Filling and packing plants lift glasses, wide-mouthed bottles and short pipes by the inside, because labels, threads or neighbouring pieces leave no room outside. They need an air-operated bellows gripper that neither scratches nor chips the rim and never presses on the base. The plants run their own lines and pay for repairs, so a fitter must be able to renew the worn rubber at the machine.

Pieces arrive clean and dry. The gripper is washed with warm water and mild detergent, and meets no mineral oil. It hangs in an 8 mm bracket plate bored 33.5 mm for an M33 × 2 neck. One G1/8 hose works it. A separate G1/4 line must reach the inside of the held piece, for blowing out or leak testing. The plants' 5 mm wide T-slot cylinder switches must report both end positions.

The maker is a turning and milling shop. Its lathes take bar up to 65 mm, and its one rubber press takes single-cavity moulds. It expects to build 500 grippers a year.

| Need | Target or limit |
|---|---|
| Bore of piece | 66 to 85 mm |
| Free depth inside piece | 80 mm |
| Payload | 5.1 kg, lifted at up to 5 m/s² |
| Air | 4 to 8 bar, normally 6 |
| Release | With 1 bar left in the hose |
| Closing time at 6 bar | 0.2 s at most |
| Side knock at the lower end | 250 N without damage |
| Clear way for the second line | 4 mm at least |
| Overall length | 220 mm at most |
| Space round the axis, without fittings | 100 mm diameter |
| Mass without fittings | 1 kg at most |
| Ambient temperature | 5 to 60 °C |
| Renewing the rubber | 10 minutes, gripper and hoses in place |
| Works cost | €220 at most |
| Tooling, whole product | €15,000 at most |

The designer's answer:

**What the gripper must hold and survive**

1. The lift sets the grip. 5.1 kg × (9.81 + 5) m/s² = 76 N along the bore, at 4 bar and in every bore from 66 to 85 mm. The other cases are 8 bar in the cylinder and a 250 N side knock when the lower end misses a bore.

**How the rubber is made to swell**

2. A piston squeezes the rubber lengthwise, and its wall bows out all round.
   - Three jaws would each need 9.5 mm of guided travel and would touch glass on three lines only.
   - An inflated bladder loses when it is fired without a piece. At 6 bar, 40 mm radius and 9 mm wall, the hoop stress is 0.6 × 40 / 9 = 2.7 N/mm². Soft rubber with a shear modulus near 0.45 N/mm² would balloon.
   - The squeezed sleeve holds no pressure, and a metal stop limits its bulge.

3. The piston pulls the lower disc up. Pushing the upper end down would press the piece onto its support. At rest, 60 mm of sleeve and 8 mm of disc enter the piece. That is 68 mm of the 80 mm allowed, and it shrinks as the gripper closes.

4. The stroke is 25 mm. I estimate a free bulge of 88 mm there, against 64.4 mm fitted at rest. The nose and boss inside the sleeve are each 15 mm long, so 60 − 30 − 25 = 5 mm remains between them at full stroke.

**Pull at 4 bar**

5. The bore is 50 mm and the rod 15.93 mm, which leaves 1,764 mm² under the piston. With 5% lost to seal friction, the pull is 670 N at 4 bar, 1,010 N at 6 bar and 1,340 N at 8 bar. The sleeve should need about 465 N at full stroke. A 40 mm bore would give only 400 N at 4 bar.

6. The sleeve is also the return spring. A coil spring as well would take pull from the grip at 4 bar. The sleeve is moulded 4 mm longer than it sits, for an estimated 135 N at rest. The seals drag with perhaps 25 N. One bar left in the hose pushes with 176 N, so the piston should stop about 2 mm short of home, with the belly back at 66 mm.

**The sleeve and its seats**

7. The sleeve is EPDM of 40 ± 5 Shore A, which suits warm water and detergent. The wall is 9 mm in the middle, where it must bend, and thicker towards the beads. Each 35 mm bead bore stretches over a 36 mm seat and is shut into a channel 55 mm across and 4 mm deep. No clamp rings are needed.

8. The room inside the sleeve must breathe as it shrinks. A 3 mm drilling leads up the housing's nose and out through a flat, clear of the piece.

**Guiding the rod through a knock**

9. A PTFE-lined bush in the floor and an acetal band near the piston's top carry side load. Their centres are 38.3 mm apart at rest, the worst position. The knock acts 62.5 mm below the bush's centre, so the bush takes 250 × 100.8 / 38.3 = 660 N, or 3.4 N/mm² on 16 × 12 mm.

10. The disc's M12 shank is the weakest section. At its first engaged thread, 250 N × 21.5 mm on a 10.5 mm root with a 7.2 mm hole gives about 61 N/mm². Tightening to 6 N m pulls with about 6 / (0.2 × 0.012) = 2,500 N, which adds 54 N/mm² on 46 mm². Aluminium 6061-T6 yields near 275 N/mm².

**Two air lines that never meet**

11. The second line needs the centre, so working air enters from the side. It reaches a recess round the rod and a 1 mm dish under the resting piston. The dish lets air spread before the piston moves.

12. The passage runs through neck, tube, rod and disc, and is nowhere narrower than 6.2 mm. The tube slides inside the cap, so nothing emerges at the top. O-rings seal rod and tube, and a soft washer seals the disc joint.

**Body, neck and switches**

13. The housing is 60 mm across, within the lathes' bar limit. Its cylinder wall is 5 mm, and 2.25 mm where the spanner flats overlap the bore. There 8 bar gives 0.8 × 25 / 2.25 = 9 N/mm². A die-casting tool would take much of the tooling budget, and bore, threads and grooves would still need turning. Bar work wins at 500 a year.

14. The piston, rod and tube are one turned piece. It starts as some 0.68 kg of 50 mm bar and ends near 0.1 kg. The swarf is accepted, because one piece has no joint to leak or align. Pockets in piston and cap save about 70 g.

15. A switch slot 5.2 mm deep won't fit in a 5 mm wall, so a separate rail carries it. The lower screw enters the solid floor, the upper one the vented relief; neither opens the pressure room.

16. Two steel nuts clamp the bracket and set the height. The knock bends the neck with 250 N × 175 mm = 44 N m, or 16 N/mm² at its thread root.

**Making the pieces**

- Housing: turned in two chuckings, milled and drilled; bore polished, then anodised.
- Cap and disc: turned, milled, anodised.
- Piston: turned, pocketed, key socket broached, hard anodised; rod and tube polished.
- Nuts: hexagon bar of free-cutting steel, turned and zinc plated.
- Sleeve: single-cavity mould with a one-piece core. The 35 mm beads stretch by a quarter over the core's 43.5 mm belly.
- Rail: extruded 6063-T6, sawn, drilled and counterbored, anodised.
- Bought: U-cup, wear band, magnet ring, bush, two O-rings, washer and two M2.5 screws.

**Assembly and service**

1. Fit the rod seal, then press the bush in from above.
2. Fit U-cup, magnet and band to the piston with silicone grease; mineral grease swells EPDM.
3. Lower the piston into the housing. The cone above the bore leads the seal in.
4. Fit the tube seal and screw the cap home by its flats.
5. Push the sleeve onto the nose. Lay the washer on the disc and start the disc in the rod.
6. Hold the disc with a face spanner. Turn the rod to 6 N m with a 6 mm key through the disc, which leaves the sleeve untwisted. Disc, cap and rail screws get low-strength threadlocker before they go in.
7. Fit rail and nuts. Test for leaks at 8 bar.

A worn sleeve is changed from below by steps 5 and 6. The gripper has no cables of its own; the plant adds its hoses, switches, valves and guard.

**Check against the brief**

| Target | Verdict |
|---|---|
| Bores, payload | Missed on safety margin, and the grip itself is to be tested. Estimated hold is at least 140 N with nominal rubber and 85 N with the hardest batch at 4 bar, against 76 N. A friction grip should hold twice that, 152 N, so piston bore, stroke and sleeve must be resized together, with a housing that still fits the lathes' 65 mm; a larger bore makes release harder, and adds nothing in an 85 mm piece, where the piston already stands on its stop |
| Depth | Met: 68 mm of 80 mm |
| Rim and base | Base met: 80 − 68 = 12 mm stays free, and the disc moves away from it. Rim not shown: the disc is anodised aluminium and strikes a 66 mm rim if it comes down more than 3 mm off centre, so a soft edge for it must be worked out and tried on glass |
| Air, 4 to 8 bar | Wall strength met, 9 N/mm² at 8 bar; tightness to be tested on each gripper |
| Release at 1 bar | Missed by the softest rubber, which should let go of a 66 mm bore only at 0.8 bar; nominal rubber to be tested. The sleeve's belly must be moulded slimmer, by an amount still to be worked out, at some cost in grip |
| Closing time | To be tested; 25 mm at the intended 250 mm/s takes 0.1 s |
| Side knock | Met by calculation: about 115 N/mm² at the shank, tightening included, against a yield point of 275 N/mm² |
| Second line | Met: 6.2 mm, where 4 mm is asked. But 0.25 bar shut in an 85 mm bore pushes with 142 N and can shoot the piece off. My instructions therefore require a full-flow relief valve set at 0.04 bar in the plant's line, and forbid opening the line unless the lift stands still, and moving the lift again before the piece is vented through the line, so that 23 N of push and 50 N of weight stay within half the 152 N asked of the grip; this weakens blowing out, which is to be tested |
| Switches | Slot and magnet provided; switching at both ends to be tested |
| Length | Met: 197.5 mm at rest, 172.5 mm at full stroke; the limit is 220 mm |
| Space round the axis | Rail met, 39.8 mm from the axis at its corners, with 50 mm free; the 88 mm free bulge is to be tested |
| Mass | Met at about 850 g of the 1 kg allowed, with the present piston bore, though above the 785 g I set in the specification; to be checked again after resizing |
| Temperature | To be tested, above all rubber stiffness at 5 °C |
| Washing | EPDM suits it, but water can enter the open vent and breather; how to shield or drain them must be worked out |
| Sleeve change | Gripper and hoses stay in place; time to be tested |
| Cost, tooling | Not costed. Bar work, one small mould and a one-piece piston serve them, but both totals must be worked out before release, with the rail's extrusion die |

Drawbacks that stay open, and that the plants must be asked about:
- The fitted sleeve clears a 66 mm bore by only 0.8 mm a side, so the bracket must be well aligned.
- Above about 77 mm the fold's flanks bear on each other. Sleeve life is unknown and needs an endurance test.
- Between 80 and 83 mm the fold may tip and shift a free piece by up to 2 mm.
- Where the piston reaches its stop with a piece on, the switches can't tell gripped from empty.

Loss of air drops the load, and that I don't accept. My instructions therefore require three things of the plant: a non-return valve ahead of the control valve, which keeps the air in if the supply fails; a control valve that keeps its position if the current fails; and a guard that keeps people out from under the lift, because a burst hose still lets go. How long the trapped air holds a piece is to be tested.

The model that follows still has the old piston bore, stroke and sleeve, a hard disc edge and an unshielded vent and breather. I won't release it until these and the other open points above are settled.

design.py (build123d, millimetres) builds the pieces and their assembly, and ends with product, the parts list, where each made piece names the folder of its shop programs. Its other words: bodies: what moves as one, the first standing still; joins: how the copies of a body hold; joints: a tree, each at 0 in the pose drawn; flexible: thin and springy; stops: copies that meet at the end of a range; springs: their two ends; order: each copy with the way it comes from, and how far; show: about six seconds of the product at work; stands: false if it is held, hung or bolted down; mounted: what a wall, door or bench holds; yearly: how many are made in a year; spec: the ratings, loads, sizes and flows of such a product; lead: screwed in along its way; drives: what moves each axis; tools: tool points with their payload.

FILE: design.py
"""Bellows gripper, size 63: single-acting, upward stroke, side feed with a through passage.

Air under the piston draws the disc toward the housing. The rubber sleeve between the two bows out
and grips a bore of 66 to 85 mm. Vented, the sleeve straightens and returns the piston.
"""
from math import cos, pi, radians, sin, tan

from build123d import *


STROKE = 25
PAYLOAD_KG = 5.1
KNOCK = 250  # newtons from the side, when the disc misses a bore
RATED_BAR, MOST_BAR = 6, 8
PASS_BAR = 0.04  # held by a relief valve in the plant's second line, since more can shoot the piece off
EFFICIENCY = 0.95  # seal friction
EDGE, SEAM_EDGE = 0.5, 0.3
LEAD_ANGLE = 20  # cones that a seal passes
DRILL_POINT = 140
RUN_OUT = 1.5  # pitches left plain before a shoulder
CLEAR_BORE = 4  # the least that an air way needs

# Standard threads: major diameter, pitch, core hole
PORT_D, PORT_PITCH, PORT_CORE = 9.728, 0.907, 8.8  # air port, ISO 228 G1/8
PASS_D, PASS_PITCH, PASS_CORE = 13.157, 1.337, 11.8  # through passage, ISO 228 G1/4
NECK_D, NECK_PITCH, NECK_CORE = 33, 2, 31  # mounting neck, ISO 261 M33 x 2
SPIGOT_D, SPIGOT_PITCH, SPIGOT_CORE = 52, 1, 51  # cap in housing, M52 x 1
SHANK_D, SHANK_PITCH, SHANK_CORE = 12, 1.25, 10.8  # disc in rod, ISO 261 M12 x 1.25
SCREW_D, SCREW_CORE = 2.5, 2.05  # rail screws, ISO 261 M2.5

# Housing: heights from the lower edge of its wall
BODY_D, BODY_L = 60, 87
FLAT_AF, FLAT_Z, FLAT_H = 54.5, 15, 18  # takes a 55 mm spanner
VENT_D, VENT_Z = 2.5, 73.7
BORE_D, FLOOR_Z = 50, 20  # H8, fine bored and polished to Ra 0.4
PILOT_D, PILOT_DEPTH = 53, 3  # H8: centres the cap on the bore
MOUTH_THREAD_L, MOUTH_RELIEF_D, MOUTH_RELIEF_W = 11, 52.4, 4.5
RECESS_D, RECESS_Z = 22, 6  # leads the air round the rod
DISH_D, DISH_DEPTH = 44, 1  # lets the air under the piston while it lies on the floor
ROD_HOLE_D = 16.5
ROD_GROOVE_D, ROD_GROOVE_W, ROD_GROOVE_Z = 20.4, 3.4, -10.3  # 11% squeeze, for a sliding seal
PORT_Z, PORT_L, SPOT_D, SPOT_DEPTH = 12.5, 9, 16, 1.5
BREATHER_D, BREATHER_R, BREATHER_Z = 3, 14, 9  # from the nose to the rear flat, clear of the workpiece
BREATHER_TURN, BREATHER_OVER = 90, 2  # the drilling in the nose runs past the other
RAIL_TAP_L, RAIL_DRILL_L = 5, 6.5

# Each end of the sleeve is shut in: on the housing's nose or the disc's boss, in a channel round it
NOSE_D, NOSE_L, NOSE_EDGE_R = 36, 15, 2
CHANNEL_D, CHANNEL_DEPTH, CHANNEL_R, CHANNEL_LIP_R = 55, 4, 1.5, 1

# Cap: heights from the flange's underside
FLANGE_T, NECK_L = 4.5, 38
FLANGE_EDGE_R, NECK_BLEND_R = 0.8, 1
CAP_FLAT_AF, CAP_FLAT_H = 55, 2.7  # takes a 55 mm spanner
NECK_CHAMFER, PASS_MOUTH_D = 1.3, 16
NECK_CREST_D, NECK_ROOT_D, NECK_ROOT_W, THREAD_ANGLE = 32.85, 30.45, 0.35, 60  # ISO 965 6g: pitch diameter 31.58
OVERCUT = 0.1  # the groove's section ends just outside the crest
PASS_L, PASS_DRILL_L = 12, 17
PILOT_L, PILOT_PLAY = 2.5, 0.05  # anodising takes up 0.02 of the play
SPIGOT_L, SPIGOT_RELIEF_D, SPIGOT_RELIEF_W, SPIGOT_CHAMFER = 12, 50.4, 2, 0.8
CAP_POCKET_D, CAP_BOSS_D, CAP_POCKET_DEPTH = 45, 20, 12
TUBE_HOLE_D = 10.7  # bush and wear band guide the piston and let the tube stray 0.13 of this 0.35 a side
TUBE_GROOVE_D, TUBE_GROOVE_W, TUBE_GROOVE_Z = 14.45, 3.4, -8  # 11% squeeze, for a sliding seal
SPIGOT_THREAD_TOP = -PILOT_L - SPIGOT_RELIEF_W
CAP_H = FLANGE_T + NECK_L
NECK_THREAD_END = FLANGE_T + RUN_OUT * NECK_PITCH

# Lock nuts
NUT_AF, NUT_CORNER_D, NUT_T, NUT_STEP = 41, 46.8, 9, 17
NUT_FACE_D, NUT_MOUTH_D, NUT_CHAMFER_ANGLE = 40.5, 33.6, 25
NUT_ROOT_D, NUT_ROOT_W = 33.1, 0.3  # ISO 965 6H: pitch diameter 31.89

# Sleeve, as it leaves the mould: heights from its middle
SLEEVE_L, SLEEVE_END_D = 60, 54.5  # between housing and disc
BELLY_D = 61.5  # moulded slimmer, since the preload swells it to 64.4 when it is fitted
SEAM_W, SEAM_H = 0.4, 0.1  # the trimmed seam of the mould's halves
SLEEVE_WALL, HOLLOW_R, HOLLOW_ANGLE, BEAD_BLEND_R = 9, 20, 14, 10  # thinnest in the middle, where it bends
SLEEVE_PRELOAD, BEAD_GRIP = 4, 1  # moulded longer and tighter than it sits
BEAD_BORE = NOSE_D - BEAD_GRIP
BARREL_L = SLEEVE_L + SLEEVE_PRELOAD
SLEEVE_FREE_L = BARREL_L + 2 * CHANNEL_DEPTH

# Disc: heights from its lower face
DISC_D, DISC_T, DISC_TIP_D, DISC_TAPER_H, DISC_EDGE_R = 60, 8, 53, 5.5, 1
SHANK_L, SHANK_CHAMFER = 21, 0.9
DISC_HOLE_D = 7.2  # the through passage, which also passes the key for the rod
PIN_HOLE_D, PIN_HOLE_DEPTH, PIN_SPAN = 4.2, 4, 26  # for a DIN 3116 face spanner with 4 mm pins
BOSS_TOP = DISC_T + NOSE_L
DISC_H = BOSS_TOP + SHANK_L

# Bought parts
BUSH_BORE, BUSH_D, BUSH_L, BUSH_CHAMFER = 16, 18, 12, 0.3  # ISO 3547 sizes, seat H7
BUSH_OVERSIZE = 0.05  # steel back, as sold; the bore is drawn as fitted
CUP_BORE, CUP_H, CUP_HEEL, CUP_LIP, CUP_FLARE = 42, 5.5, 2, 1, 0.4
BAND_BORE, BAND_H, BAND_GAP, BAND_PLAY = 47, 4, 2, 0.1
MAGNET_D, MAGNET_BORE, MAGNET_H, MAGNET_GAP = 49, 42, 4, 0.5  # about 5 mT in the rail's slot
SEAL_CORD = 2.5  # of both O-rings
WASHER_D, WASHER_BORE, WASHER_T = 15.9, 12.2, 1.5  # DIN 7603 A 12 x 16
SCREW_L, SCREW_HEAD_D, SCREW_HEAD_H, SCREW_KEY, SCREW_KEY_DEPTH = 6, 4.7, 1.4, 1.5, 1  # ISO 7380

# Piston: heights from its underside
PISTON_D, PISTON_H = 49.4, 22
CUP_Z, CUP_GROOVE_W = 5.5, 6
MAGNET_Z, MAGNET_GROOVE_W = 12.5, 4.3
BAND_Z, BAND_GROOVE_W = 18.3, 4.2  # as far from the bush as it can be
HUB_D, CROWN_POCKET_D, CROWN_POCKET_DEPTH = 15, 37, 12
ROD_PLAY, LEAD_L = 0.07, 1.5  # hard anodising takes up 0.025 of the play
TUBE_D, TUBE_L, PASSAGE_D = 10, 35, 6.2  # rod and tube are polished to Ra 0.2 after anodising
KEY_AF, KEY_L = 6.1, 10  # socket for an ISO 2936 key of 6 mm: 6.075 once anodised
ROD_TAP_L, ROD_DRILL_L = 23, 28
ROD_CBORE_D, ROD_CBORE_L, ROD_MOUTH_D = 12.2, 2.5, 13  # clears the run-out of the disc's thread
ROD_D = BUSH_BORE - ROD_PLAY
ROD_L = FLOOR_Z + SLEEVE_L - NOSE_L - WASHER_T
HUB_TOP = BODY_L - SPIGOT_L - STROKE - FLOOR_Z
TUBE_TOP = HUB_TOP + TUBE_L
KEY_Z = ROD_DRILL_L - ROD_L
PISTON_GROOVES = ((CUP_BORE, CUP_Z, CUP_GROOVE_W), (MAGNET_BORE, MAGNET_Z, MAGNET_GROOVE_W), (BAND_BORE, BAND_Z, BAND_GROOVE_W))

# Sensor rail: x outward from the housing's wall, heights from its middle
RAIL_L, RAIL_W, RAIL_H, RAIL_Z = 67, 10, 9.5, 44
TSLOT_MOUTH, TSLOT_W, TSLOT_LIP, TSLOT_DEPTH = 5.3, 6.5, 1.2, 5.2  # for T-slot cylinder switches 5 mm wide
RAIL_HOLE_D, RAIL_CBORE_D, RAIL_CBORE_DEPTH = 2.9, 5, 1.9
RAIL_SCREW_Z = (RAIL_Z - VENT_Z, VENT_Z - RAIL_Z)  # in the solid floor and in the vented relief
TSLOT_FLOOR = RAIL_H - TSLOT_DEPTH

# Places in the product; turns are about the centreline
HOUSING_TURN, CAP_TURN, NUT_TURN, SLEEVE_TURN = -46, -23, -15, 28
RAIL_TURN = 135  # from the vent, between the rear flat and the port
HOUSING_AT = DISC_T + SLEEVE_L
SLEEVE_AT = DISC_T + SLEEVE_L / 2
PISTON_AT = HOUSING_AT + FLOOR_Z
CAP_AT = HOUSING_AT + BODY_L
TOP = CAP_AT + CAP_H

UP = (Align.CENTER, Align.CENTER, Align.MIN)
DOWN = (Align.CENTER, Align.CENTER, Align.MAX)
LEAD_SLOPE = tan(radians(LEAD_ANGLE))
PILOT_FOOT = BODY_L - PILOT_DEPTH
RELIEF_TOP = BODY_L - MOUTH_THREAD_L
RELIEF_FOOT = RELIEF_TOP - MOUTH_RELIEF_W
BORE_TOP = RELIEF_FOOT - (MOUTH_RELIEF_D - BORE_D) / 2 / LEAD_SLOPE


def point_length(d):
    """Length of a drill's point."""
    return d / 2 / tan(radians(DRILL_POINT / 2))


def rim(builder, d, z):
    """The round edge of diameter d at height z."""
    return [e for e in builder.edges().filter_by(GeomType.CIRCLE)
            if abs(2 * e.radius - d) < 1e-3 and (e.arc_center - Vector(0, 0, z)).length < 1e-3]


def drilling(d, depth):
    """A drilled hole with its point, from the origin down."""
    with BuildPart() as hole:
        with BuildSketch(Plane.XZ):
            Polygon((0, 0), (0, -depth - point_length(d)), (d / 2, -depth), (d / 2, 0), align=None)
        revolve(axis=Axis.Z)
    return hole.part


def wall_plane(turn, z, r=BODY_D / 2):
    """A plane that touches the housing's wall and looks outward."""
    out = Vector(cos(radians(turn)), sin(radians(turn)), 0)
    return Plane(origin=out * r + Vector(0, 0, z), x_dir=(0, 0, 1), z_dir=out)


def breather_drillings():
    """Mouth and depth of the breather's drilling in the nose, and of the one in the rear flat."""
    nose = Plane(origin=wall_plane(BREATHER_TURN, -NOSE_L, BREATHER_R).origin, z_dir=(0, 0, -1))
    flat = wall_plane(BREATHER_TURN, BREATHER_Z, FLAT_AF / 2)
    return (nose, NOSE_L + BREATHER_Z + BREATHER_OVER), (flat, FLAT_AF / 2 - BREATHER_R)


def with_channel(blank, face, way):
    """A turned blank with the channel for one end of the sleeve, cut from the height of a face up (1) or down (-1)."""
    floor = face + way * CHANNEL_DEPTH
    with BuildPart() as part:
        add(blank)
        with BuildSketch(Plane.XY.offset(face)):
            Circle(CHANNEL_D / 2)
            Circle(NOSE_D / 2, mode=Mode.SUBTRACT)
        extrude(amount=floor - face, mode=Mode.SUBTRACT)
        fillet(rim(part, NOSE_D, floor) + rim(part, CHANNEL_D, floor), CHANNEL_R)
        fillet(rim(part, CHANNEL_D, face), CHANNEL_LIP_R)
    return part.part


def turned_housing():
    with BuildPart() as housing:
        Cylinder(BODY_D / 2, BODY_L, align=UP)
        Cylinder(NOSE_D / 2, NOSE_L, align=DOWN)
        fillet(rim(housing, NOSE_D, -NOSE_L), NOSE_EDGE_R)
        fillet(rim(housing, BODY_D, 0), EDGE)
        chamfer(rim(housing, BODY_D, BODY_L), SEAM_EDGE)
        # Cap pilot and thread, its relief, the seal's lead-in cone and the cylinder bore
        with BuildSketch(Plane.XZ):
            Polygon((0, FLOOR_Z), (BORE_D / 2, FLOOR_Z), (BORE_D / 2, BORE_TOP),
                    (MOUTH_RELIEF_D / 2, RELIEF_FOOT), (MOUTH_RELIEF_D / 2, RELIEF_TOP),
                    (SPIGOT_D / 2, RELIEF_TOP), (SPIGOT_D / 2, PILOT_FOOT - EDGE), (PILOT_D / 2, PILOT_FOOT),
                    (PILOT_D / 2, BODY_L), (0, BODY_L), align=None)
        revolve(axis=Axis.Z, mode=Mode.SUBTRACT)
        # Dish in the floor, air recess, bush seat, rod hole and seal groove
        with Locations((0, 0, FLOOR_Z)):
            Cylinder(DISH_D / 2, DISH_DEPTH, align=DOWN, mode=Mode.SUBTRACT)
        with Locations((0, 0, RECESS_Z)):
            Cylinder(RECESS_D / 2, FLOOR_Z - RECESS_Z, align=UP, mode=Mode.SUBTRACT)
            Cylinder(BUSH_D / 2, BUSH_L, align=DOWN, mode=Mode.SUBTRACT)
        Hole(ROD_HOLE_D / 2)
        with Locations((0, 0, ROD_GROOVE_Z)):
            Cylinder(ROD_GROOVE_D / 2, ROD_GROOVE_W, mode=Mode.SUBTRACT)
        chamfer(rim(housing, BUSH_D, RECESS_Z) + rim(housing, ROD_HOLE_D, -NOSE_L), EDGE)
        chamfer(rim(housing, PILOT_D, BODY_L), SEAM_EDGE)
    return housing.part


def make_housing():
    with BuildPart() as housing:
        add(with_channel(turned_housing(), 0, 1))
        # Spanner flats
        with BuildSketch(Plane.XY.offset(FLAT_Z)):
            Rectangle(BODY_D, 2 * BODY_D)
            Rectangle(BODY_D, FLAT_AF, mode=Mode.SUBTRACT)
        extrude(amount=FLAT_H / 2, both=True, mode=Mode.SUBTRACT)
        # Vent of the room above the piston
        with Locations(wall_plane(0, VENT_Z)):
            Cylinder(VENT_D / 2, (BODY_D - BORE_D) / 2, align=DOWN, mode=Mode.SUBTRACT)
        # Breather of the room inside the sleeve: up through the nose and out through the rear flat
        for mouth, depth in breather_drillings():
            with Locations(mouth):
                add(drilling(BREATHER_D, depth), mode=Mode.SUBTRACT)
        # Air port on its spot face, opposite the vent
        with Locations(wall_plane(180, PORT_Z, BODY_D / 2 - SPOT_DEPTH)):
            Cylinder(SPOT_D / 2, SPOT_DEPTH, align=UP, mode=Mode.SUBTRACT)
            Cylinder(PORT_D / 2, PORT_L, align=DOWN, mode=Mode.SUBTRACT)
            Cylinder(PORT_CORE / 2, BODY_D / 2 - SPOT_DEPTH, align=DOWN, mode=Mode.SUBTRACT)
            Cone(PORT_D / 2, PORT_D / 2 + SEAM_EDGE, SEAM_EDGE, align=DOWN, mode=Mode.SUBTRACT)
        # Tapped holes for the rail
        with Locations(*[wall_plane(RAIL_TURN, RAIL_Z + z) for z in RAIL_SCREW_Z]):
            Cylinder(SCREW_D / 2, RAIL_TAP_L, align=DOWN, mode=Mode.SUBTRACT)
            add(drilling(SCREW_CORE, RAIL_DRILL_L), mode=Mode.SUBTRACT)
    return housing.part


def turned_cap():
    with BuildPart() as cap:
        Cylinder(BODY_D / 2, FLANGE_T, align=UP)
        Cylinder(NECK_CREST_D / 2, CAP_H, align=UP)
        Cylinder((PILOT_D - PILOT_PLAY) / 2, PILOT_L, align=DOWN)
        Cylinder(SPIGOT_RELIEF_D / 2, SPIGOT_L, align=DOWN)
        with Locations((0, 0, -SPIGOT_L)):
            Cylinder(SPIGOT_D / 2, SPIGOT_L + SPIGOT_THREAD_TOP, align=UP)
        # Through passage: port above, the tube's hole and seal groove below
        Hole(TUBE_HOLE_D / 2)
        with Locations((0, 0, CAP_H)):
            CounterSinkHole(PASS_D / 2, PASS_MOUTH_D / 2, PASS_L, counter_sink_angle=90)
            add(drilling(PASS_CORE, PASS_DRILL_L), mode=Mode.SUBTRACT)
        with Locations((0, 0, TUBE_GROOVE_Z)):
            Cylinder(TUBE_GROOVE_D / 2, TUBE_GROOVE_W, mode=Mode.SUBTRACT)
        chamfer(rim(cap, NECK_CREST_D, CAP_H), NECK_CHAMFER)
        chamfer(rim(cap, SPIGOT_D, -SPIGOT_L), SPIGOT_CHAMFER)
        chamfer(rim(cap, TUBE_HOLE_D, -SPIGOT_L), EDGE)
        chamfer(rim(cap, BODY_D, 0) + rim(cap, PILOT_D - PILOT_PLAY, -PILOT_L), SEAM_EDGE)
        fillet(rim(cap, BODY_D, FLANGE_T), FLANGE_EDGE_R)
        fillet(rim(cap, NECK_CREST_D, FLANGE_T), NECK_BLEND_R)
    return cap.part


def thread_turn(root_d, root_w, crest_d):
    """One turn of the groove of the coarse mounting thread, on the neck or in a nut."""
    root = root_d / 2
    crest = crest_d / 2 + (OVERCUT if crest_d > root_d else -OVERCUT)
    mouth = root_w / 2 + abs(crest - root) * tan(radians(THREAD_ANGLE / 2))
    with BuildPart() as groove:
        with BuildLine() as path:
            Helix(NECK_PITCH, NECK_PITCH, root)
        with BuildSketch(Plane.XZ):
            corners = [(root, -root_w / 2), (crest, -mouth), (crest, mouth), (root, root_w / 2)]
            Polygon(*(corners if crest > root else corners[::-1]), align=None)
        sweep(path=path.line, is_frenet=True)
    return groove.part


def make_cap():
    with BuildPart() as cap:
        add(turned_cap())
        # Spanner flats
        with BuildSketch(Plane.XY.offset(FLANGE_T)):
            Rectangle(BODY_D, 2 * BODY_D)
            Rectangle(BODY_D, CAP_FLAT_AF, mode=Mode.SUBTRACT)
        extrude(amount=-CAP_FLAT_H, mode=Mode.SUBTRACT)
        # Lightening pocket round the boss that stops the piston
        with BuildSketch(Plane.XY.offset(-SPIGOT_L)):
            Circle(CAP_POCKET_D / 2)
            Circle(CAP_BOSS_D / 2, mode=Mode.SUBTRACT)
        extrude(amount=CAP_POCKET_DEPTH, mode=Mode.SUBTRACT)
        # Neck thread
        groove = thread_turn(NECK_ROOT_D, NECK_ROOT_W, NECK_CREST_D)
        for turn in range(NECK_L // NECK_PITCH - 1):
            with Locations((0, 0, NECK_THREAD_END + turn * NECK_PITCH)):
                add(groove, mode=Mode.SUBTRACT)
    return cap.part


def turned_lock_nut():
    drop = (NUT_CORNER_D - NUT_FACE_D) / 2 * tan(radians(NUT_CHAMFER_ANGLE))
    with BuildPart() as nut:
        with BuildSketch(Plane.XZ):
            Polygon((NECK_CORE / 2, 0), (NUT_FACE_D / 2, 0), (NUT_CORNER_D / 2, drop), (NUT_CORNER_D / 2, NUT_T - drop),
                    (NUT_FACE_D / 2, NUT_T), (NECK_CORE / 2, NUT_T), align=None)
        revolve(axis=Axis.Z)
        chamfer(rim(nut, NECK_CORE, 0) + rim(nut, NECK_CORE, NUT_T), (NUT_MOUTH_D - NECK_CORE) / 2)
    return nut.part


def make_lock_nut():
    with BuildPart() as nut:
        with BuildSketch():
            RegularPolygon(NUT_AF / 2, 6, major_radius=False)
        extrude(amount=NUT_T)
        add(turned_lock_nut(), mode=Mode.INTERSECT)
        groove = thread_turn(NUT_ROOT_D, NUT_ROOT_W, NECK_CORE)
        for turn in range(NUT_T // NECK_PITCH + 2):
            with Locations((0, 0, (turn - 1 / 2) * NECK_PITCH)):
                add(groove, mode=Mode.SUBTRACT)
    return nut.part


def turned_piston():
    lead = LEAD_L * LEAD_SLOPE
    with BuildPart() as piston:
        # Rod, piston, stop hub and upper tube, with a lead-in for the seal at each end
        with BuildSketch(Plane.XZ):
            Polygon((0, -ROD_L), (ROD_D / 2 - lead, -ROD_L), (ROD_D / 2, LEAD_L - ROD_L), (ROD_D / 2, 0),
                    (PISTON_D / 2, 0), (PISTON_D / 2, PISTON_H), (HUB_D / 2, PISTON_H), (HUB_D / 2, HUB_TOP),
                    (TUBE_D / 2, HUB_TOP), (TUBE_D / 2, TUBE_TOP - LEAD_L), (TUBE_D / 2 - lead, TUBE_TOP),
                    (0, TUBE_TOP), align=None)
        revolve(axis=Axis.Z)
        chamfer(rim(piston, PISTON_D, 0) + rim(piston, PISTON_D, PISTON_H), EDGE)
        fillet(rim(piston, ROD_D, 0), NOSE_EDGE_R)
        fillet(rim(piston, TUBE_D, HUB_TOP), EDGE)
    return piston.part


def make_piston():
    with BuildPart() as piston:
        add(turned_piston())
        # Grooves for U-cup, magnet and wear band
        for d, z, width in PISTON_GROOVES:
            with BuildSketch(Plane.XY.offset(z)):
                Circle(BORE_D / 2)
                Circle(d / 2, mode=Mode.SUBTRACT)
            extrude(amount=width / 2, both=True, mode=Mode.SUBTRACT)
        # Lightening pocket in the crown
        with BuildSketch(Plane.XY.offset(PISTON_H)):
            Circle(CROWN_POCKET_D / 2)
            Circle(HUB_D / 2, mode=Mode.SUBTRACT)
        extrude(amount=-CROWN_POCKET_DEPTH, mode=Mode.SUBTRACT)
        # Through passage, tapped below for the disc
        Hole(PASSAGE_D / 2)
        with Locations(Plane(origin=(0, 0, -ROD_L), z_dir=(0, 0, -1))):
            CounterSinkHole(ROD_CBORE_D / 2, ROD_MOUTH_D / 2, ROD_CBORE_L, counter_sink_angle=60)
            Hole(SHANK_D / 2, ROD_TAP_L)
            add(drilling(SHANK_CORE, ROD_DRILL_L), mode=Mode.SUBTRACT)
        # A key through the disc turns the rod, so the sleeve is changed from below, with the gripper mounted
        with BuildSketch(Plane.XY.offset(KEY_Z)):
            RegularPolygon(KEY_AF / 2, 6, major_radius=False)
        extrude(amount=KEY_L, mode=Mode.SUBTRACT)
    return piston.part


def turned_disc():
    with BuildPart() as disc:
        with BuildSketch(Plane.XZ):
            Polygon((0, 0), (DISC_TIP_D / 2, 0), (DISC_D / 2, DISC_TAPER_H), (DISC_D / 2, DISC_T), (0, DISC_T), align=None)
        revolve(axis=Axis.Z)
        Cylinder(NOSE_D / 2, BOSS_TOP, align=UP)
        Cylinder(SHANK_D / 2, DISC_H, align=UP)
        fillet(rim(disc, DISC_TIP_D, 0) + rim(disc, DISC_D, DISC_TAPER_H) + rim(disc, DISC_D, DISC_T), DISC_EDGE_R)
        fillet(rim(disc, NOSE_D, BOSS_TOP), NOSE_EDGE_R)
        chamfer(rim(disc, SHANK_D, DISC_H), SHANK_CHAMFER)
    return disc.part


def make_disc():
    with BuildPart() as disc:
        add(with_channel(turned_disc(), DISC_T, -1))
        # Through passage and holes for the face spanner
        with Locations(Plane(origin=(0, 0, 0), z_dir=(0, 0, -1))):
            CounterSinkHole(DISC_HOLE_D / 2, DISC_HOLE_D / 2 + EDGE, counter_sink_angle=90)
            with GridLocations(PIN_SPAN, 0, 2, 1):
                add(drilling(PIN_HOLE_D, PIN_HOLE_DEPTH), mode=Mode.SUBTRACT)
    return disc.part


def barrel_section():
    """Half the sleeve's outer section, x the radius and y the height: a barrel between two short cuffs."""
    cuff, end, lip = BARREL_L / 2, SLEEVE_FREE_L / 2, SLEEVE_END_D / 2
    with BuildSketch() as barrel:
        with BuildLine():
            ThreePointArc((lip, -cuff), (BELLY_D / 2, 0), (lip, cuff))
            Polyline((lip, cuff), (lip, end), (0, end), (0, -end), (lip, -end), (lip, -cuff))
        make_face()
        fillet([v for v in barrel.vertices() if v.X > 0 and abs(v.Y) > cuff + EDGE], CHANNEL_R)
    return barrel.sketch


def hollow_section():
    """Half the section of the room inside the sleeve: two cones between the bores of its thick end beads."""
    end, bore = SLEEVE_FREE_L / 2, BEAD_BORE / 2
    apex = BELLY_D / 2 - SLEEVE_WALL + HOLLOW_R * (1 / cos(radians(HOLLOW_ANGLE)) - 1)
    bead = (apex - bore) / tan(radians(HOLLOW_ANGLE))
    mouth = bore + CHANNEL_R
    with BuildSketch() as hollow:
        with BuildLine():
            RadiusArc((mouth, -end), (bore, CHANNEL_R - end), CHANNEL_R)
            Polyline((bore, CHANNEL_R - end), (bore, -bead), (apex, 0), (bore, bead), (bore, end - CHANNEL_R))
            RadiusArc((bore, end - CHANNEL_R), (mouth, end), CHANNEL_R)
            Polyline((mouth, end), (0, end), (0, -end), (mouth, -end))
        make_face()
        fillet(hollow.vertices().sort_by(Axis.X)[-1], HOLLOW_R)
        fillet([v for v in hollow.vertices() if abs(abs(v.Y) - bead) < 1e-3], BEAD_BLEND_R)
    return hollow.sketch


def solid_sleeve():
    with BuildPart() as barrel:
        revolve(Plane.XZ * barrel_section(), Axis.Z)
        # Mould seam down both sides
        with BuildSketch(Plane.XZ):
            with Locations((SEAM_H, 0)):
                add(barrel_section())
            Rectangle(2 * BELLY_D, SLEEVE_L, mode=Mode.INTERSECT)
            mirror(about=Plane.YZ)
        extrude(amount=SEAM_W / 2, both=True)
    return barrel.part


def make_bellows_sleeve():
    with BuildPart() as sleeve:
        add(solid_sleeve())
        revolve(Plane.XZ * hollow_section(), Axis.Z, mode=Mode.SUBTRACT)
    return sleeve.part


def rail_section():
    with BuildSketch() as section:
        Rectangle(2 * RAIL_H, RAIL_W)
        with Locations((-BODY_D / 2, 0)):
            Circle(BODY_D / 2, mode=Mode.SUBTRACT)
        fillet([v for v in section.vertices() if abs(v.Y) > TSLOT_W / 2], EDGE)
        with Locations((TSLOT_FLOOR, 0)):
            RectangleRounded(TSLOT_DEPTH - TSLOT_LIP, TSLOT_W, EDGE, align=(Align.MIN, Align.CENTER), mode=Mode.SUBTRACT)
            Rectangle(TSLOT_DEPTH, TSLOT_MOUTH, align=(Align.MIN, Align.CENTER), mode=Mode.SUBTRACT)
    return section.sketch


def make_sensor_rail():
    with BuildPart() as rail:
        extrude(rail_section(), RAIL_L / 2, both=True)
        with Locations(*[wall_plane(0, z, TSLOT_FLOOR) for z in RAIL_SCREW_Z]):
            CounterBoreHole(RAIL_HOLE_D / 2, RAIL_CBORE_D / 2, RAIL_CBORE_DEPTH)
    return rail.part


def make_piston_seal():
    """U-cup, drawn free: its lips point down and stand into groove and bore."""
    inner, outer, top = CUP_BORE / 2, BORE_D / 2, CUP_H / 2
    heel = PISTON_D / 2
    with BuildPart() as cup:
        with BuildSketch(Plane.XZ):
            with BuildLine():
                Polyline((inner + CUP_LIP, 0), (inner - CUP_FLARE + CUP_LIP, -top), (inner - CUP_FLARE, -top),
                         (inner, top - CUP_HEEL), (inner, top), (heel, top), (heel, top - CUP_HEEL),
                         (outer + CUP_FLARE, -top), (outer + CUP_FLARE - CUP_LIP, -top), (heel - CUP_LIP, 0))
                ThreePointArc((heel - CUP_LIP, 0), ((inner + heel) / 2, top - CUP_HEEL), (inner + CUP_LIP, 0))
            make_face()
        revolve(axis=Axis.Z)
    return cup.part


def ring(d, bore, height, gap=0):
    """A plain ring about its middle plane, slit if it has a gap."""
    with BuildPart() as part:
        with BuildSketch():
            Circle(d / 2)
            Circle(bore / 2, mode=Mode.SUBTRACT)
            if gap:
                Rectangle(d, gap, align=(Align.MIN, Align.CENTER), mode=Mode.SUBTRACT)
        extrude(amount=height / 2, both=True)
    return part.part


def o_ring(bore, cord):
    with BuildPart() as part:
        Torus((bore + cord) / 2, cord / 2)
    return part.part


def make_wear_band():
    return ring(BORE_D - BAND_PLAY, BAND_BORE, BAND_H, BAND_GAP)


def make_magnet_ring():
    return ring(MAGNET_D, MAGNET_BORE, MAGNET_H, MAGNET_GAP)


def make_sealing_washer():
    return ring(WASHER_D, WASHER_BORE, WASHER_T)


def make_rod_seal():
    return o_ring(BUSH_BORE, SEAL_CORD)


def make_tube_seal():
    return o_ring(TUBE_D, SEAL_CORD)


def make_rod_bush():
    with BuildPart() as bush:
        Cylinder((BUSH_D + BUSH_OVERSIZE) / 2, BUSH_L, align=DOWN)
        chamfer(bush.edges().filter_by(GeomType.CIRCLE), EDGE)
        Hole(BUSH_BORE / 2)
        chamfer(rim(bush, BUSH_BORE, 0), BUSH_CHAMFER)
    return bush.part


def make_rail_screw():
    with BuildPart() as screw:
        Cylinder(SCREW_HEAD_D / 2, SCREW_HEAD_H, align=UP)
        fillet(rim(screw, SCREW_HEAD_D, SCREW_HEAD_H), SCREW_HEAD_H - SEAM_EDGE / 2)
        Cylinder(SCREW_D / 2, SCREW_L, align=DOWN)
        chamfer(rim(screw, SCREW_D, -SCREW_L), SEAM_EDGE)
        with BuildSketch(Plane.XY.offset(SCREW_HEAD_H)):
            RegularPolygon(SCREW_KEY / 2, 6, major_radius=False)
        extrude(amount=-SCREW_KEY_DEPTH, mode=Mode.SUBTRACT)
    return screw.part


def on_axis(z, turn=0):
    return Location((0, 0, z), (0, 0, turn))


def in_housing(turn, z, r):
    """A point of the product, given by its place in the housing."""
    return [round(v, 2) for v in wall_plane(HOUSING_TURN + turn, HOUSING_AT + z, r).origin]


def thread(male, d, pitch, z0, z1):
    return {"male": male, "d": d, "pitch": pitch, "from": [0, 0, z0], "to": [0, 0, z1]}


def pull(bar):
    """The piston's force in newtons."""
    return round(EFFICIENCY * bar / 10 * pi / 4 * (BORE_D ** 2 - ROD_D ** 2), -1)


if __name__ == "__main__":
    lock_nut, rail_screw = make_lock_nut(), make_rail_screw()
    rail_at = on_axis(HOUSING_AT + RAIL_Z, HOUSING_TURN + RAIL_TURN) * Location((BODY_D / 2, 0, 0))
    screw_places = [rail_at * wall_plane(0, z, TSLOT_FLOOR - RAIL_CBORE_DEPTH).location for z in RAIL_SCREW_Z]
    assembly = Compound(children=[
        on_axis(HOUSING_AT, HOUSING_TURN) * make_housing(),  # Housing-1
        on_axis(HOUSING_AT + RECESS_Z) * make_rod_bush(),  # Rod bush-1
        on_axis(HOUSING_AT + ROD_GROOVE_Z) * make_rod_seal(),  # Rod seal-1
        on_axis(CAP_AT, CAP_TURN) * make_cap(),  # Cap-1
        on_axis(CAP_AT + TUBE_GROOVE_Z) * make_tube_seal(),  # Tube seal-1
        on_axis(TOP - NUT_T - NUT_STEP, NUT_TURN - 360 * NUT_STEP / NECK_PITCH) * lock_nut,  # Lock nut-1
        on_axis(TOP - NUT_T, NUT_TURN) * lock_nut,  # Lock nut-2
        on_axis(PISTON_AT) * make_piston(),  # Piston-1
        on_axis(PISTON_AT + CUP_Z) * make_piston_seal(),  # Piston seal-1
        on_axis(PISTON_AT + BAND_Z, HOUSING_TURN) * make_wear_band(),  # Wear band-1
        on_axis(PISTON_AT + MAGNET_Z) * make_magnet_ring(),  # Magnet ring-1
        on_axis(BOSS_TOP + WASHER_T / 2) * make_sealing_washer(),  # Sealing washer-1
        on_axis(0, HOUSING_TURN) * make_disc(),  # Disc-1
        on_axis(SLEEVE_AT, SLEEVE_TURN) * make_bellows_sleeve(),  # Bellows sleeve-1
        rail_at * make_sensor_rail(),  # Sensor rail-1
        *[place * rail_screw for place in screw_places],  # Rail screw
    ])

ALUMINIUM = "aluminium 6061-T6"
ABOVE, BELOW = [0, 0, 1], [0, 0, -1]
BEHIND = list(wall_plane(HOUSING_TURN + RAIL_TURN, 0).z_dir)

product = {
    "name": "Bellows gripper, size 63, upward stroke",
    "yearly": 500,
    "pieces": {
        "Housing": {"folder": "housing", "material": ALUMINIUM, "finish": "aluminium",
                    "threads": [thread(False, SPIGOT_D, SPIGOT_PITCH, PILOT_FOOT, RELIEF_TOP),
                                {"male": False, "d": PORT_D, "pitch": PORT_PITCH,
                                 "from": [SPOT_DEPTH - BODY_D / 2, 0, PORT_Z],
                                 "to": [SPOT_DEPTH + PORT_L - BODY_D / 2, 0, PORT_Z]}]},
        "Cap": {"folder": "cap", "material": ALUMINIUM, "finish": "aluminium",
                "threads": [thread(True, SPIGOT_D, SPIGOT_PITCH, SPIGOT_THREAD_TOP, -SPIGOT_L),
                            thread(False, PASS_D, PASS_PITCH, CAP_H, CAP_H - PASS_L)]},
        "Lock nut": {"folder": "lock_nut", "material": "free-cutting steel 11SMnPb30", "finish": "zinc steel"},
        "Piston": {"folder": "piston", "material": ALUMINIUM, "finish": "aluminium",
                   "threads": [thread(False, SHANK_D, SHANK_PITCH, ROD_CBORE_L - ROD_L, ROD_TAP_L - ROD_L)]},
        "Disc": {"folder": "disc", "material": ALUMINIUM, "finish": "aluminium",
                 "threads": [thread(True, SHANK_D, SHANK_PITCH, BOSS_TOP + RUN_OUT * SHANK_PITCH, DISC_H)]},
        "Bellows sleeve": {"folder": "bellows_sleeve", "material": "rubber EPDM", "finish": "dark grey rubber"},
        "Sensor rail": {"folder": "sensor_rail", "material": "aluminium 6063-T6", "finish": "aluminium"},
        "Piston seal": {"bought": "pneumatic piston U-cup seal 50 x 42 x 5.5 NBR", "material": "rubber NBR",
                        "finish": "black rubber", "grams": 3},
        "Wear band": {"bought": "slit piston guide ring 50 x 47 x 4", "material": "acetal (POM)",
                      "finish": "white plastic", "grams": 1.2, "flexible": True},
        "Magnet ring": {"bought": "slit NBR-bonded NdFeB piston magnet ring 49 x 42 x 4, 0.55 T, axially magnetised",
                        "material": "rubber NBR",  # filled with magnet powder
                        "finish": "#5a4a42 plastic", "grams": 10.5},
        "Rod bush": {"bought": "wrapped plain bearing ISO 3547 16 x 18 x 12, PTFE-lined",
                     "material": "steel DC01",  # a tinned steel back, lined with bronze and PTFE
                     "finish": "zinc steel", "grams": 4.8},
        "Rod seal": {"bought": "ORING 16x2.5", "material": "rubber NBR"},
        "Tube seal": {"bought": "ORING 10x2.5", "material": "rubber NBR"},
        "Sealing washer": {"bought": "sealing washer DIN 7603 A 12 x 16 x 1.5", "material": "aluminium 1050-H14",
                           "finish": "aluminium", "grams": 0.3},
        "Rail screw": {"bought": "ISO7380 M2.5x6", "material": "stainless steel 304", "finish": "stainless steel"},
    },
    "bodies": {
        "housing": ["Housing-1", "Cap-1"],
        "piston": ["Piston-1", "Piston seal-1", "Wear band-1", "Magnet ring-1", "Sealing washer-1", "Disc-1",
                   "Bellows sleeve-1"],  # only the sleeve's lower end rides with the disc
    },
    # Glue is low-strength threadlocker, which hand tools undo. A face spanner holds the disc, and a key
    # through it tightens the rod to 6 N m
    "joins": [["Rod bush-1", "Housing-1", "press"], ["Disc-1", "Piston-1", "glue"], ["Cap-1", "Housing-1", "glue"],
              ["Rail screw-1", "Housing-1", "glue"], ["Rail screw-2", "Housing-1", "glue"]],
    # Nothing keys the rod: only the friction of sleeve and seals keeps it from turning
    "joints": [{"name": "grip", "type": "slide", "on": "housing", "moves": "piston",
                "at": [0, 0, HOUSING_AT], "axis": ABOVE, "range": [0, STROKE]}],
    "stops": [{"joint": "grip", "at": 0, "between": ["Piston-1", "Housing-1"]},
              {"joint": "grip", "at": STROKE, "between": ["Piston-1", "Cap-1"]}],
    # The sleeve (40 +-5 Shore A, shear modulus 0.45 MPa) is both the jaw and the only return spring. With no workpiece
    # it gives 135 N at rest, against 25 N of seal drag, 415 N at 10 mm and 465 N at 25 mm, and bows out from 64.4
    # to 74 and 88 mm. At the reset pressure of 1 bar it is back at 66 mm, and lets go of the narrowest bore.
    # With a friction of 0.6 it holds in a bore of  66   70   75   80   85 mm
    #                                  at 4 bar   200  155  140  180  150 N
    #                                  at 6 bar   340  310  325  250  150 N
    #                                  at 8 bar   480  410  570  250  150 N
    # At 6 bar the piston stalls short of the cap in bores up to 79 mm. From 77 mm the fold's flanks bear on each other.
    "springs": [{"copy": "Bellows sleeve-1", "from": ["housing", [0, 0, HOUSING_AT + CHANNEL_DEPTH]],
                 "to": ["piston", [0, 0, DISC_T - CHANNEL_DEPTH]]}],
    # Supply: air at 4 to 8 bar on the G1/8 port, from a 3/2 valve outside that keeps its position without current,
    # with a non-return valve ahead of it. The gripper has no electrics;
    # the user's 24 V cylinder switches go into the rail and sense the piston's magnet.
    # The through passage is a circuit of its own, and opens neither into the cylinder nor into the sleeve.
    "drives": [{"joint": "grip", "by": ["Housing-1", "Piston-1"], "rated": pull(RATED_BAR), "peak": pull(MOST_BAR),
                "speed": 250, "brake": False}],
    "tools": [{"on": "Bellows sleeve-1", "at": [0, 0, SLEEVE_AT], "payload_kg": PAYLOAD_KG}],
    # The seals, band and magnet are folded or spread into their grooves; cap, disc and screws turn in
    "order": [
        {"put": ["Housing-1"]},
        {"put": ["Rod seal-1"], "from": BELOW, "travel": 15},
        {"put": ["Rod bush-1"], "from": ABOVE, "travel": 100},
        {"group": "piston", "steps": [
            {"put": ["Piston-1"]},
            {"put": ["Piston seal-1"], "from": BELOW, "travel": 80},
            {"put": ["Magnet ring-1"], "from": ABOVE, "travel": 60},
            {"put": ["Wear band-1"], "from": ABOVE, "travel": 60}]},
        {"put": ["@piston"], "from": ABOVE, "travel": 140},
        {"group": "cap", "steps": [
            {"put": ["Cap-1"]},
            {"put": ["Tube seal-1"], "from": BELOW, "travel": 15}]},
        {"put": ["@cap"], "from": ABOVE, "travel": 25},
        {"put": ["Bellows sleeve-1"], "from": BELOW, "travel": 60},
        {"group": "disc", "steps": [
            {"put": ["Disc-1"]},
            {"put": ["Sealing washer-1"], "from": ABOVE, "travel": 25}]},
        {"put": ["@disc"], "from": BELOW, "travel": 45},
        {"put": ["Sensor rail-1"], "from": BEHIND, "travel": 20},
        {"put": ["Rail screw-1", "Rail screw-2"], "from": BEHIND, "travel": 20},
        {"put": ["Lock nut-1"], "from": ABOVE, "travel": 30, "lead": NECK_PITCH, "at": [0, 0, TOP]},
        {"put": ["Lock nut-2"], "from": ABOVE, "travel": 12, "lead": NECK_PITCH, "at": [0, 0, TOP]},
    ],
    "show": [{"move": {"grip": 10}, "seconds": 0.8}, {"move": {"grip": 0}, "seconds": 0.6},
             {"move": {"grip": STROKE}, "seconds": 1.6}, {"move": {"grip": STROKE}, "seconds": 1},
             {"move": {"grip": 0}, "seconds": 1.2},
             {"move": {"grip": STROKE}, "seconds": 0.4}, {"move": {"grip": 0}, "seconds": 0.4}],
    "stands": False,
    "mounted": ["Lock nut-1", "Lock nut-2"],
    "spec": {
        "grams": 785,
        "size": [BELLY_D, None, TOP],
        "mates": [["Housing-1", "G1/8"], ["Cap-1", "G1/4"], ["Cap-1", f"M{NECK_D}x{NECK_PITCH}"]],
        "work": [{"drive": "grip", "by": "fluid", "out": "grip", "travel": STROKE, "rated": pull(RATED_BAR)}],
        "loads": [{"in": "Housing-1", "bar": MOST_BAR},
                  {"on": "Disc-1", "newtons": pull(MOST_BAR), "way": BELOW, "at": [0, 0, DISC_T]},
                  {"on": "Disc-1", "newtons": KNOCK, "way": [1, 0, 0], "at": [-DISC_D / 2, 0, DISC_TAPER_H]}],
        "flows": [{"of": "air", "bar": MOST_BAR, "bore": CLEAR_BORE,
                   "in": in_housing(180, PORT_Z, BODY_D / 2 - PORT_L),
                   "out": in_housing(0, PORT_Z, (RECESS_D + ROD_D) / 4)},
                  {"of": "air", "bar": PASS_BAR, "bore": CLEAR_BORE,
                   "in": [0, 0, TOP - PASS_L / 2], "out": [0, 0, DISC_T / 2]}],
    },
}
